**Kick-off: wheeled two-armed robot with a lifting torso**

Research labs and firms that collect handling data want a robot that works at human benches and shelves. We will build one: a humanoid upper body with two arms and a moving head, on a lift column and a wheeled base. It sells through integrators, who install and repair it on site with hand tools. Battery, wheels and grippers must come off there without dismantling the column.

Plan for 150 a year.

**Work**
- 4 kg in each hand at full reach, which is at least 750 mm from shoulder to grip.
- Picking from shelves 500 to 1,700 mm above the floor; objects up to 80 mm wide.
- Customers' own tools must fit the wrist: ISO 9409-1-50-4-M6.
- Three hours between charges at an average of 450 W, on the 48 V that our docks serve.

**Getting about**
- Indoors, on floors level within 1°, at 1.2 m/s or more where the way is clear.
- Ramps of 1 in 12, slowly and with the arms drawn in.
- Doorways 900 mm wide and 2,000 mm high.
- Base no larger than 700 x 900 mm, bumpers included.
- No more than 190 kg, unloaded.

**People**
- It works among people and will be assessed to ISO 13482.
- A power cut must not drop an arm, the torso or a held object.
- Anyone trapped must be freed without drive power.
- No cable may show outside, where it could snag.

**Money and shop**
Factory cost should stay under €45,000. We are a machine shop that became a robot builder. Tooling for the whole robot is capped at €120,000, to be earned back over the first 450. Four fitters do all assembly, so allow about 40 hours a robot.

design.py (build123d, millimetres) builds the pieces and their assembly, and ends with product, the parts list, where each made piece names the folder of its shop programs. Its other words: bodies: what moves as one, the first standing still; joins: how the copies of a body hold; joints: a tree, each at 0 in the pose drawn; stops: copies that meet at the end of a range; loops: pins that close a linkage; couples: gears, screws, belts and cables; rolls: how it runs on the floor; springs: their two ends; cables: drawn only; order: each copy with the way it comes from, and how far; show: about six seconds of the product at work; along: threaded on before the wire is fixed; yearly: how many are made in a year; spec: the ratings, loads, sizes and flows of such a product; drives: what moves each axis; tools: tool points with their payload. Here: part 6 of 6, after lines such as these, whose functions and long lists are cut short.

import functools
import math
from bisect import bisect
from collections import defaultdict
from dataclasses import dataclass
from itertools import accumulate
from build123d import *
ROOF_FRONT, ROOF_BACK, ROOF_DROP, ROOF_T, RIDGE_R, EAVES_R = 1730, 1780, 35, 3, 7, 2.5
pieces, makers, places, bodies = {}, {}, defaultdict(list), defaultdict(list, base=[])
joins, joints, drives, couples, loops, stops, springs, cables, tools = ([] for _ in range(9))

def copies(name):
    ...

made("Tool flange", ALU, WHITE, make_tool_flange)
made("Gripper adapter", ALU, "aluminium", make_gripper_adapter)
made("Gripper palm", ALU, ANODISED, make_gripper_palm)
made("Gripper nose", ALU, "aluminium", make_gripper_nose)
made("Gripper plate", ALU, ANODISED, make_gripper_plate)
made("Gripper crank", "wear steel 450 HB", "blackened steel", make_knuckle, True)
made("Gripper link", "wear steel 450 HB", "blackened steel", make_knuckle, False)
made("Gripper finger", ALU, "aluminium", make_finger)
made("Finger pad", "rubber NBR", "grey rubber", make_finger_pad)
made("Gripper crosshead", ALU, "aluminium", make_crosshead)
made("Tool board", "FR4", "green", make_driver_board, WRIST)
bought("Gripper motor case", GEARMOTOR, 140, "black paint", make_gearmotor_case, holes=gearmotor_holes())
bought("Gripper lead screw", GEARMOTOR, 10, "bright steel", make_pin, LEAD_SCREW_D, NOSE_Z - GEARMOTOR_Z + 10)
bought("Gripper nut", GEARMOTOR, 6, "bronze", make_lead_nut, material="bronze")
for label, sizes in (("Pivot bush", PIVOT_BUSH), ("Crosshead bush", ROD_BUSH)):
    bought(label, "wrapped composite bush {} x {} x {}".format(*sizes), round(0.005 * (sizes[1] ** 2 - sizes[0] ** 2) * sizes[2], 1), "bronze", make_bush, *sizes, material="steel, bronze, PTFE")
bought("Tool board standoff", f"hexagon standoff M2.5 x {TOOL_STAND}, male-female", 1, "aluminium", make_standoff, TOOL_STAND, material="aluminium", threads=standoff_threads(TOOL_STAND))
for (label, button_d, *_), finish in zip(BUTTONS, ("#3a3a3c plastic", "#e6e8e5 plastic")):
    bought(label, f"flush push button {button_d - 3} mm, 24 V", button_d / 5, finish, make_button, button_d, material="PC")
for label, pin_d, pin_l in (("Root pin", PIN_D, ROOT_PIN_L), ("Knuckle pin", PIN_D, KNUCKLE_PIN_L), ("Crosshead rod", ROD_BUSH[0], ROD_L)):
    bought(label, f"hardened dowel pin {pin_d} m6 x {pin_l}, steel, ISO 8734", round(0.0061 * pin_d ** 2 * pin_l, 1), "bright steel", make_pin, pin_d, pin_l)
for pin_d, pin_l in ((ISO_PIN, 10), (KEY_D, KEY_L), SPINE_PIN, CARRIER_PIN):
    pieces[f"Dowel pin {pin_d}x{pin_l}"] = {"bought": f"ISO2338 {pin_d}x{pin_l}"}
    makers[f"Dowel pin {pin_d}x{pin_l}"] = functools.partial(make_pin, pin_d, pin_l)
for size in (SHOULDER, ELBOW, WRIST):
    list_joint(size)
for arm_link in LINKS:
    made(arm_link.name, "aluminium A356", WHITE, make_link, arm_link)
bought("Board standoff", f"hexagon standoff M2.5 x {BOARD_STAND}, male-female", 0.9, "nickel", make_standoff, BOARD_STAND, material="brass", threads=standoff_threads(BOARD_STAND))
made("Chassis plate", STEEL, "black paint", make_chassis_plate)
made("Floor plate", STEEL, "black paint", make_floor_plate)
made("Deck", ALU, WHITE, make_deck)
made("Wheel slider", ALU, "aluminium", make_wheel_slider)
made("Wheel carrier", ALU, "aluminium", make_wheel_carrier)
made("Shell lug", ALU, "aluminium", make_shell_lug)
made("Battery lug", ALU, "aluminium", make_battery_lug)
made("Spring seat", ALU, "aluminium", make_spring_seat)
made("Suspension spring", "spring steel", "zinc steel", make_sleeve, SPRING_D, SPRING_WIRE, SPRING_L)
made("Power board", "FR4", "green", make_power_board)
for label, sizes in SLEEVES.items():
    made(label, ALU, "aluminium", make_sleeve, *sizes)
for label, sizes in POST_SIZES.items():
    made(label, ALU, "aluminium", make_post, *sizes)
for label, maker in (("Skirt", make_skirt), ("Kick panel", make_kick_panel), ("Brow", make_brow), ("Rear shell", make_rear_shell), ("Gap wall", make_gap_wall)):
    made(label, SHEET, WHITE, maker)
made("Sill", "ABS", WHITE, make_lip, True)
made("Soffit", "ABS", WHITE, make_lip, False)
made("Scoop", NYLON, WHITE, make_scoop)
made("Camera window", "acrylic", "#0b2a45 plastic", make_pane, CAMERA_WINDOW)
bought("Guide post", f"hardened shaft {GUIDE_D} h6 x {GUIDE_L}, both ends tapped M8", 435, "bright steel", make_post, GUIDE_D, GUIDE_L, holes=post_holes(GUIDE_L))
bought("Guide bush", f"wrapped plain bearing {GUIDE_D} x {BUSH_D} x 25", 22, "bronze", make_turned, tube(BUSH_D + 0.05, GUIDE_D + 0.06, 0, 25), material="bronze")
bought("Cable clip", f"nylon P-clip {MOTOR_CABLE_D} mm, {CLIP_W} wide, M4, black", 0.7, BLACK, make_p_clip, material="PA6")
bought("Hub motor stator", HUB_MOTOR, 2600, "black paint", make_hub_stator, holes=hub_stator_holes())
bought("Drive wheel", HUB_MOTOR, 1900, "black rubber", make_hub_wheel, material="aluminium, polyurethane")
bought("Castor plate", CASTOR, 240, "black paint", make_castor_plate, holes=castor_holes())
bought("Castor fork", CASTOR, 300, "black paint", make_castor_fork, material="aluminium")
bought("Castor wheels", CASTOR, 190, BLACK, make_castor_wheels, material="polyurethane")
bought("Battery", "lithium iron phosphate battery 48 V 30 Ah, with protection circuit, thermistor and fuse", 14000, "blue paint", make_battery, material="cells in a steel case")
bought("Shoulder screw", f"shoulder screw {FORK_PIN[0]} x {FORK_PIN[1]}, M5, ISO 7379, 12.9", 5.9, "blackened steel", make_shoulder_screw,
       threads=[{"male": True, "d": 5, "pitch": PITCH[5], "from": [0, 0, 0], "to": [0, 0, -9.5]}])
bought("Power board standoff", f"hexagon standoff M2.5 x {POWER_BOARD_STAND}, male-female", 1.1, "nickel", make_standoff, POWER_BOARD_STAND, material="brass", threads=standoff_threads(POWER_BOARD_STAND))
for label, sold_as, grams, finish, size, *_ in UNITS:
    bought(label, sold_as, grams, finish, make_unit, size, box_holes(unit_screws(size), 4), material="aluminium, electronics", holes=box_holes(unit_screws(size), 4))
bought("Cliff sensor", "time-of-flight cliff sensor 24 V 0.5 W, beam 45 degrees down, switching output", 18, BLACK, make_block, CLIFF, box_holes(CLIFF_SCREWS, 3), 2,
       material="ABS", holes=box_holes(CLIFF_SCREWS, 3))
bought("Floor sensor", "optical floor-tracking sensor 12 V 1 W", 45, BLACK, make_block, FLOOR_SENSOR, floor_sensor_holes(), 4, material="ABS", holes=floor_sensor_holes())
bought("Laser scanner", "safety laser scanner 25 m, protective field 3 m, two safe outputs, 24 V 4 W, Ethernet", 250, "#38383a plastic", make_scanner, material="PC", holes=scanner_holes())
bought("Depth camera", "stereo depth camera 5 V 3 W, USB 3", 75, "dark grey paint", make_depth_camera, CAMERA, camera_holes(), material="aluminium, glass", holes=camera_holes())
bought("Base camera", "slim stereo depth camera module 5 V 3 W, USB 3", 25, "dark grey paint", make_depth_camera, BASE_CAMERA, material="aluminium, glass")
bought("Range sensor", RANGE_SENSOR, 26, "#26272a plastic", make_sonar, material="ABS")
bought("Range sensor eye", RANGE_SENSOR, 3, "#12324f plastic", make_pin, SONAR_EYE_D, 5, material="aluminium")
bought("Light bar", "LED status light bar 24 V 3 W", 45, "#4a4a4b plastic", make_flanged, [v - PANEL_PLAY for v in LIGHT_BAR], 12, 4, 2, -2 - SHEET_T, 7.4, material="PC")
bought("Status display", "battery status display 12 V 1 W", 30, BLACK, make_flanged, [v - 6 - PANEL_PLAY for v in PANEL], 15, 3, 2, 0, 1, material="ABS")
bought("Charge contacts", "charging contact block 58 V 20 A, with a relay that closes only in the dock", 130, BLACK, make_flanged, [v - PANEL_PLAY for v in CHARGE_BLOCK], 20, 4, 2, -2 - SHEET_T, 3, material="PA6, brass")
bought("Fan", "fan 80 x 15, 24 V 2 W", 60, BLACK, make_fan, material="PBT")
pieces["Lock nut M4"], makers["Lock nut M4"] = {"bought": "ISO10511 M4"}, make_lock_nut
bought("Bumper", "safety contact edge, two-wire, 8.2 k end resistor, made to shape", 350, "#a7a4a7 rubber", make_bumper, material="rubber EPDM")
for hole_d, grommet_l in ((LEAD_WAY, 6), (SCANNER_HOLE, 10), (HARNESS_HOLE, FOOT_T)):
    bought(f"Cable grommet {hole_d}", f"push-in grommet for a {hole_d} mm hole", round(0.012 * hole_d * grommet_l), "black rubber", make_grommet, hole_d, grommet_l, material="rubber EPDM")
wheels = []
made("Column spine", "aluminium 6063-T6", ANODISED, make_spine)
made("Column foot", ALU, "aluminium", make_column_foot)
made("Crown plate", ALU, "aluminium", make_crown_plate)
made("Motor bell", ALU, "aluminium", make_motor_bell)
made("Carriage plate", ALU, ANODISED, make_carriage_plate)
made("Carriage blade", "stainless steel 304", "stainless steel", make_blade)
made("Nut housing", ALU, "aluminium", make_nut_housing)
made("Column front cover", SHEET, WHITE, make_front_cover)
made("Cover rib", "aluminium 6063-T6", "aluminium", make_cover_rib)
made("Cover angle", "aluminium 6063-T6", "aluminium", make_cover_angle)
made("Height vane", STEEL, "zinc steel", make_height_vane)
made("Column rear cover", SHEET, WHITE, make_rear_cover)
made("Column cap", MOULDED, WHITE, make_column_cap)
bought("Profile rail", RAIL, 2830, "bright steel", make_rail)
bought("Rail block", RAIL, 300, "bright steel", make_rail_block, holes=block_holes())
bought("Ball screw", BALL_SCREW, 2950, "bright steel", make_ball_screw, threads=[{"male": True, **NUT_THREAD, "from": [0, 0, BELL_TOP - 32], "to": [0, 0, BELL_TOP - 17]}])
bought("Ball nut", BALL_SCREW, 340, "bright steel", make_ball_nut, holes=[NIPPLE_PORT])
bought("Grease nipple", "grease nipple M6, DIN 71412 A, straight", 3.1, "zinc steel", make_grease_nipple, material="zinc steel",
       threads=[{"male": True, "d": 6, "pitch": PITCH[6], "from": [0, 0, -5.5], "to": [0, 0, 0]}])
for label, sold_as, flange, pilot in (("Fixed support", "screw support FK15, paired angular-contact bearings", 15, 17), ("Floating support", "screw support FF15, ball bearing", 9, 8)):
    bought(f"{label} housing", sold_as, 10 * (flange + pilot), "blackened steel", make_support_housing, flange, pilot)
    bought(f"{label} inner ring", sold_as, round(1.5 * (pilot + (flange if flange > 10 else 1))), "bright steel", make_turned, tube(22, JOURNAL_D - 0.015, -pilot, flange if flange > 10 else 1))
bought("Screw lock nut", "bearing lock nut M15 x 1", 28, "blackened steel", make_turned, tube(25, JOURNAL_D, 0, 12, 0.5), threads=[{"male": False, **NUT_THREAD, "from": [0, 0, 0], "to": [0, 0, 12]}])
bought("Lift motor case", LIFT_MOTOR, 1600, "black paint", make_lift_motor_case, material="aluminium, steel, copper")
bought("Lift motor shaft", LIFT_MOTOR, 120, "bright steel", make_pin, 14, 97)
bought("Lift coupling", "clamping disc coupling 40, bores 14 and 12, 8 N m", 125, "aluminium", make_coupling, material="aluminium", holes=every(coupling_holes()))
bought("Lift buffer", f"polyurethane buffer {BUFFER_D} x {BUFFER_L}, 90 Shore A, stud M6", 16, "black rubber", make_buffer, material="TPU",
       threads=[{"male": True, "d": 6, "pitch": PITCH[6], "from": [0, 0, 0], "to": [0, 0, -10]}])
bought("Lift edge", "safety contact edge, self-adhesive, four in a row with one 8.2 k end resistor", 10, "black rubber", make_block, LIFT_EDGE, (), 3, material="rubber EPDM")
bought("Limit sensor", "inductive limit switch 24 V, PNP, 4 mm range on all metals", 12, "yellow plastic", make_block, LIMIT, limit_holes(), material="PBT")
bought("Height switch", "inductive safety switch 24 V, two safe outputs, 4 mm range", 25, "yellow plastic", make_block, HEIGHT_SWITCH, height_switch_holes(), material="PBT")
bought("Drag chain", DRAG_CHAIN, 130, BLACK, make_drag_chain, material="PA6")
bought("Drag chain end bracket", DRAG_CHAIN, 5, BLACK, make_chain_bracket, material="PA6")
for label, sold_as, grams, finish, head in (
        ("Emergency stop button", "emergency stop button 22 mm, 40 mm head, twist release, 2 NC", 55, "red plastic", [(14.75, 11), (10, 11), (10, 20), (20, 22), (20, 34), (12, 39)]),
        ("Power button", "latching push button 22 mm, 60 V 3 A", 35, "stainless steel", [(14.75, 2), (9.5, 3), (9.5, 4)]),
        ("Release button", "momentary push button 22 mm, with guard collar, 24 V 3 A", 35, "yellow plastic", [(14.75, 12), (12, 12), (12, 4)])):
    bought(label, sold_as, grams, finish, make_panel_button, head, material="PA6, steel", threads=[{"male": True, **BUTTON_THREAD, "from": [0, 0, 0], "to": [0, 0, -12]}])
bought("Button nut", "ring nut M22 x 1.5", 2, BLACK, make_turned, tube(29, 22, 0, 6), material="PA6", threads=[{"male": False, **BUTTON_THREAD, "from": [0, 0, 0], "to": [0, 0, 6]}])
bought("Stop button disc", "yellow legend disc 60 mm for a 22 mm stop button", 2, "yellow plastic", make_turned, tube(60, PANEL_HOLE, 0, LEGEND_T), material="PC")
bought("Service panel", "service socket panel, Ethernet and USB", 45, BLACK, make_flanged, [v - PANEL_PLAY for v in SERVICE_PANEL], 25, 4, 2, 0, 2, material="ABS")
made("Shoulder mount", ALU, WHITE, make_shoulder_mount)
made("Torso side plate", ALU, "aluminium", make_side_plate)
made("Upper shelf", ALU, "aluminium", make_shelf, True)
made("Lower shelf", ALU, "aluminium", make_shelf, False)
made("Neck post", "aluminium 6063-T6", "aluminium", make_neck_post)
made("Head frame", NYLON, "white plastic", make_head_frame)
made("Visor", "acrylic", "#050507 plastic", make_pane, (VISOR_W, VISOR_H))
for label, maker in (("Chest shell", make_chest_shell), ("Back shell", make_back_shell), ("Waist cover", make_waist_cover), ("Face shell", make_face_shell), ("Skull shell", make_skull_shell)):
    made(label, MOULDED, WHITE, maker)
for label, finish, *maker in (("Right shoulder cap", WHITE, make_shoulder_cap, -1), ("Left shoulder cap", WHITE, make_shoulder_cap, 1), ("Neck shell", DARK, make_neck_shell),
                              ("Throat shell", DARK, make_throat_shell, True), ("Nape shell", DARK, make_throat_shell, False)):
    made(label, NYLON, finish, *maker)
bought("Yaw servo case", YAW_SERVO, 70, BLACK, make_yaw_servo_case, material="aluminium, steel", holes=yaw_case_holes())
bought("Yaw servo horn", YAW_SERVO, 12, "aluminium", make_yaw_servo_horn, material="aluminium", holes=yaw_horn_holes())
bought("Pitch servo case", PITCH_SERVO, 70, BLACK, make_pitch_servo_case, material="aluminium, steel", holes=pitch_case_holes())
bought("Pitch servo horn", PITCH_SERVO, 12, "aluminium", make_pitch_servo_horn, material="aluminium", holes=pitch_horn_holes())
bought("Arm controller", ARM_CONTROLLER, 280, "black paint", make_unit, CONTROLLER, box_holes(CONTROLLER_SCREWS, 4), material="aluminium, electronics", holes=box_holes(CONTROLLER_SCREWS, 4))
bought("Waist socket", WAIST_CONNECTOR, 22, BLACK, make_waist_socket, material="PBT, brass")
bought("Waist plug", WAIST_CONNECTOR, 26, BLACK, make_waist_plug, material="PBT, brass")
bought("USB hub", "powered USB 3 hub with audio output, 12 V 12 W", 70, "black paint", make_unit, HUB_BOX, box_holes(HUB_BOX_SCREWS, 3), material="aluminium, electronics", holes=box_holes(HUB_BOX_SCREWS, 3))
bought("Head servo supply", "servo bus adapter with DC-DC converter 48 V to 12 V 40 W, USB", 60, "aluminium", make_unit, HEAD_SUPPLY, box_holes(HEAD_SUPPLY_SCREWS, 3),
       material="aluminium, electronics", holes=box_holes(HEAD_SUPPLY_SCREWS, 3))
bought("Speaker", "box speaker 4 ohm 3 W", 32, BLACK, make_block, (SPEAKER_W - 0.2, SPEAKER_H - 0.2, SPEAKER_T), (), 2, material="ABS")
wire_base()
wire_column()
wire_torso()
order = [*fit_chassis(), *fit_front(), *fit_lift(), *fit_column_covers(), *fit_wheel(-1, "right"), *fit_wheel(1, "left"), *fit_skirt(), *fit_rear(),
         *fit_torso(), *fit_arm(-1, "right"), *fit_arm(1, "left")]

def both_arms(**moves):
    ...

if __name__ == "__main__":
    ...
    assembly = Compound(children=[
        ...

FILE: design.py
        *copies("Cap screw M5x25 with thread lock"),  # Cap screw M5x25 with thread lock
        *copies("Cap screw M5x16 with thread lock"),  # Cap screw M5x16 with thread lock
        *copies("Cap screw M3x16 with thread lock"),  # Cap screw M3x16 with thread lock
        *copies("Cap screw M3x14 with thread lock"),  # Cap screw M3x14 with thread lock
        *copies("Cap screw M8x25 with thread lock"),  # Cap screw M8x25 with thread lock
        *copies("Cap screw M5x35 with thread lock"),  # Cap screw M5x35 with thread lock
        *copies("Cap screw M4x16 with thread lock"),  # Cap screw M4x16 with thread lock
        *copies("Cap screw M5x20 with thread lock"),  # Cap screw M5x20 with thread lock
        *copies("Cap screw M8x20 with thread lock"),  # Cap screw M8x20 with thread lock
        *copies("Cap screw M4x10 with thread lock"),  # Cap screw M4x10 with thread lock
        *copies("Cap screw M4x8 with thread lock"),  # Cap screw M4x8 with thread lock
        *copies("Tapping screw 3.5x9.5"),  # Tapping screw 3.5x9.5
        *copies("Button screw M4x8 with thread lock"),  # Button screw M4x8 with thread lock
        *copies("Cap screw M4x12"),  # Cap screw M4x12
        *copies("Countersunk screw M6x16 with thread lock"),  # Countersunk screw M6x16 with thread lock
        *copies("Cap screw M6x16"),  # Cap screw M6x16
        *copies("Countersunk screw M3x8 with thread lock"),  # Countersunk screw M3x8 with thread lock
        *copies("Cap screw M3x18"),  # Cap screw M3x18
        *copies("Button screw M4x25"),  # Button screw M4x25
        *copies("Cap screw M4x18 with thread lock"),  # Cap screw M4x18 with thread lock
        *copies("Cap screw M3x8 with thread lock"),  # Cap screw M3x8 with thread lock
        *copies("Cap screw M3x6 with thread lock"),  # Cap screw M3x6 with thread lock
        *copies("Button screw M3x8 with thread lock"),  # Button screw M3x8 with thread lock
        *copies("Tapping screw 4.2x19"),  # Tapping screw 4.2x19
        *copies("Tapping screw 4.2x80"),  # Tapping screw 4.2x80
        *copies("Tapping screw 4.2x16"),  # Tapping screw 4.2x16
        *copies("Cap screw M6x16 with thread lock"),  # Cap screw M6x16 with thread lock
        *copies("Button screw M4x10"),  # Button screw M4x10
        *copies("Cap screw M2x8 with thread lock"),  # Cap screw M2x8 with thread lock
        *copies("Cap screw M3x18 with thread lock"),  # Cap screw M3x18 with thread lock
        *copies("Cap screw M2.5x14 with thread lock"),  # Cap screw M2.5x14 with thread lock
        *copies("Cap screw M3x10 with thread lock"),  # Cap screw M3x10 with thread lock
        *copies("Countersunk screw M3x12 with thread lock"),  # Countersunk screw M3x12 with thread lock
    ])

product = {
    "name": "Dual-arm humanoid on lift column",
    "yearly": 150,

    "pieces": pieces, "bodies": dict(bodies), "joins": joins, "joints": joints, "stops": stops, "loops": loops, "couples": couples, "springs": springs,
    "rolls": {"along": [0, -1, 0], "wheels": wheels},
    # The arms' ranges are the controller's. All fourteen joints have spring-applied brakes, and the grippers self-locking screws, which hold the rated load without power.
    # With 4 kg at full reach A1 and A2 ask 58.5 N m of their 62, A4 29.9 of 30, A5 and A6 13.6 of 14; the peak torques are left for acceleration.
    # The safety controller watches the wheels' speed, and knows the pose from the height switch and the arm controllers' zone monitors, and the floor's slope from the inclinometer.
    #   Travel pose: the lift 200 or more below the height as drawn, and the hands no further out than drawn. Loaded, with the castors swung in, they lift at 11.5 degrees
    #     sideways and at 18 fore and aft. Only so may it take a ramp, of 5 degrees at the most; turns (0.5 m/s2) add 2.9 degrees, a stop on the brakes 9.3.
    #   In any other pose it needs a floor within 1.5 degrees, and drives at 0.2 m/s and 0.5 m/s2; on a steeper one, lift and arms can only be drawn in. Loaded at full height
    #     and reach the castors lift at 10.9 degrees forward, 8 backward and 5.3 sideways, or 3.9 with both arms to one side.
    #   Level, in the travel pose: 1.5 m/s while the front scanner's field of 2 m is free and the computer keeps renewing its word that the base camera sees floor; it stops
    #     at 1 m/s2 in 1.2 m, with 50 ms of delay. Else 0.4 m/s, from which it stops in 100 of the front cliff sensors' 306.
    #   Backward: 0.3 m/s with the rear scanner's field free, from which it stops in 60 (on a ramp 105) of the rear cliff sensors' 136. Into the dock, with that field off,
    #     0.08 m/s, from which it stops within the bumper's 7.5 of travel. A person in either scanner's field, which covers the arms' whole sweep, stops arms and lift too.
    "drives": drives, "tools": tools,
    # Supply rails, all from the 48 V 30 Ah battery through the fuses of the power board:
    #   48 V drives, 30 A fuse, in cores of 6 mm2 through the drive contactor: the power stages of the wheel drive (two hub motors) and the lift drive (servo, braking resistor),
    #     and by the drag chain and the waist plug those of the two arm controllers. The computer shares the 30 A out among them.
    #     Each arm controller has two branches of 1 mm2, fused 12 A. One feeds A1 and A2 (7.7 A at rated torque and speed), the other A3 to A7 and the tool board (9.4 A).
    #     A driver board (motor, two encoders, brake) takes 8, 6.5 or 4 A at its joint's peak; the tool board (gripper motor, its Hall sensors, three buttons) 1 A.
    #     The right arm controller also feeds, fused 2 A, the head's servo supply: 12 V, 3.3 A for the two servos.
    #   24 V, 10 A, from its converter (7.5 A fuse), which the contactor does not cut. Each behind 2 A: the safety controller with the contactor's coil, the cliff sensors,
    #     the height switch and the inclinometer; each scanner; light bar; fan; the logic, encoders and brakes of the wheel drive, and those of the lift drive with its limit sensors.
    #     Behind 5 A: both arm controllers, and, while the 48 V are off, by a core of each arm's bus the logic, encoders and brakes of its boards (1.6 A an arm with all brakes lifted).
    #   12 V, 15 A, from its converter (5 A fuse): switch and display, each behind 2 A, and behind 10 A the computer, whose ports feed the inertial unit, the range and floor sensors,
    #     the base's camera and, by a powered USB cable, the hub in the chest (head camera, speaker, and the data of the servo supply).
    #   Ethernet runs from the switch to the computer, the safety controller, both scanners, the service panel and the left arm controller, and on to the right one; CAN runs down each arm.
    #   The stop button, both scanners, both bumpers, the lift's edges, the cliff sensors, the height switch, the inclinometer and, in the stop line, the arms' zone monitors go to
    #     the safety controller. By its stop lines the drives slow down and hold, and stay switched on. Only the stop button, or a drive that does not stop, makes it drop
    #     the contactor after 1.5 s, which cuts every motor, the head's too; logic and encoders stay on. The power button wakes the battery by its own lead.
    #   With the contactor open, a person is freed on the 24 V rail, while a button is held: the release buttons on the column lift the brake of the lift or those of the wheels,
    #     and an arm's teach button its brakes, with the windings shorted so that nothing drops fast; the gripper's opening button backs its screw off.
    #   The charge contacts reach the battery through a 20 A fuse.
    "cables": cables,
    "order": order,
    "show": [{"move": {"roll": 250, "lift": -300, "head pitch": 22, **both_arms(A1=22, A4=-25, A6=-20, gripper=3)}, "seconds": 1.6},
             {"move": both_arms(gripper=-12), "seconds": 0.6},
             {"move": {"roll": 0, "lift": 250, "head pitch": -8, "head yaw": 45, **both_arms(A1=55, A2=-30, A3=-25, A4=-5, A5=60, A6=35, A7=90)}, "seconds": 2},
             {"move": {"lift": 0, "head pitch": 0, "head yaw": 0, **both_arms(A1=0, A2=0, A3=0, A4=0, A5=0, A6=0, A7=0, gripper=0)}, "seconds": 1.8}],
    "spec": {"grams": 157000, "size": [750, None, ROOF_BACK], "volts": 48, "watts": 450, "run_hours": 3},
}
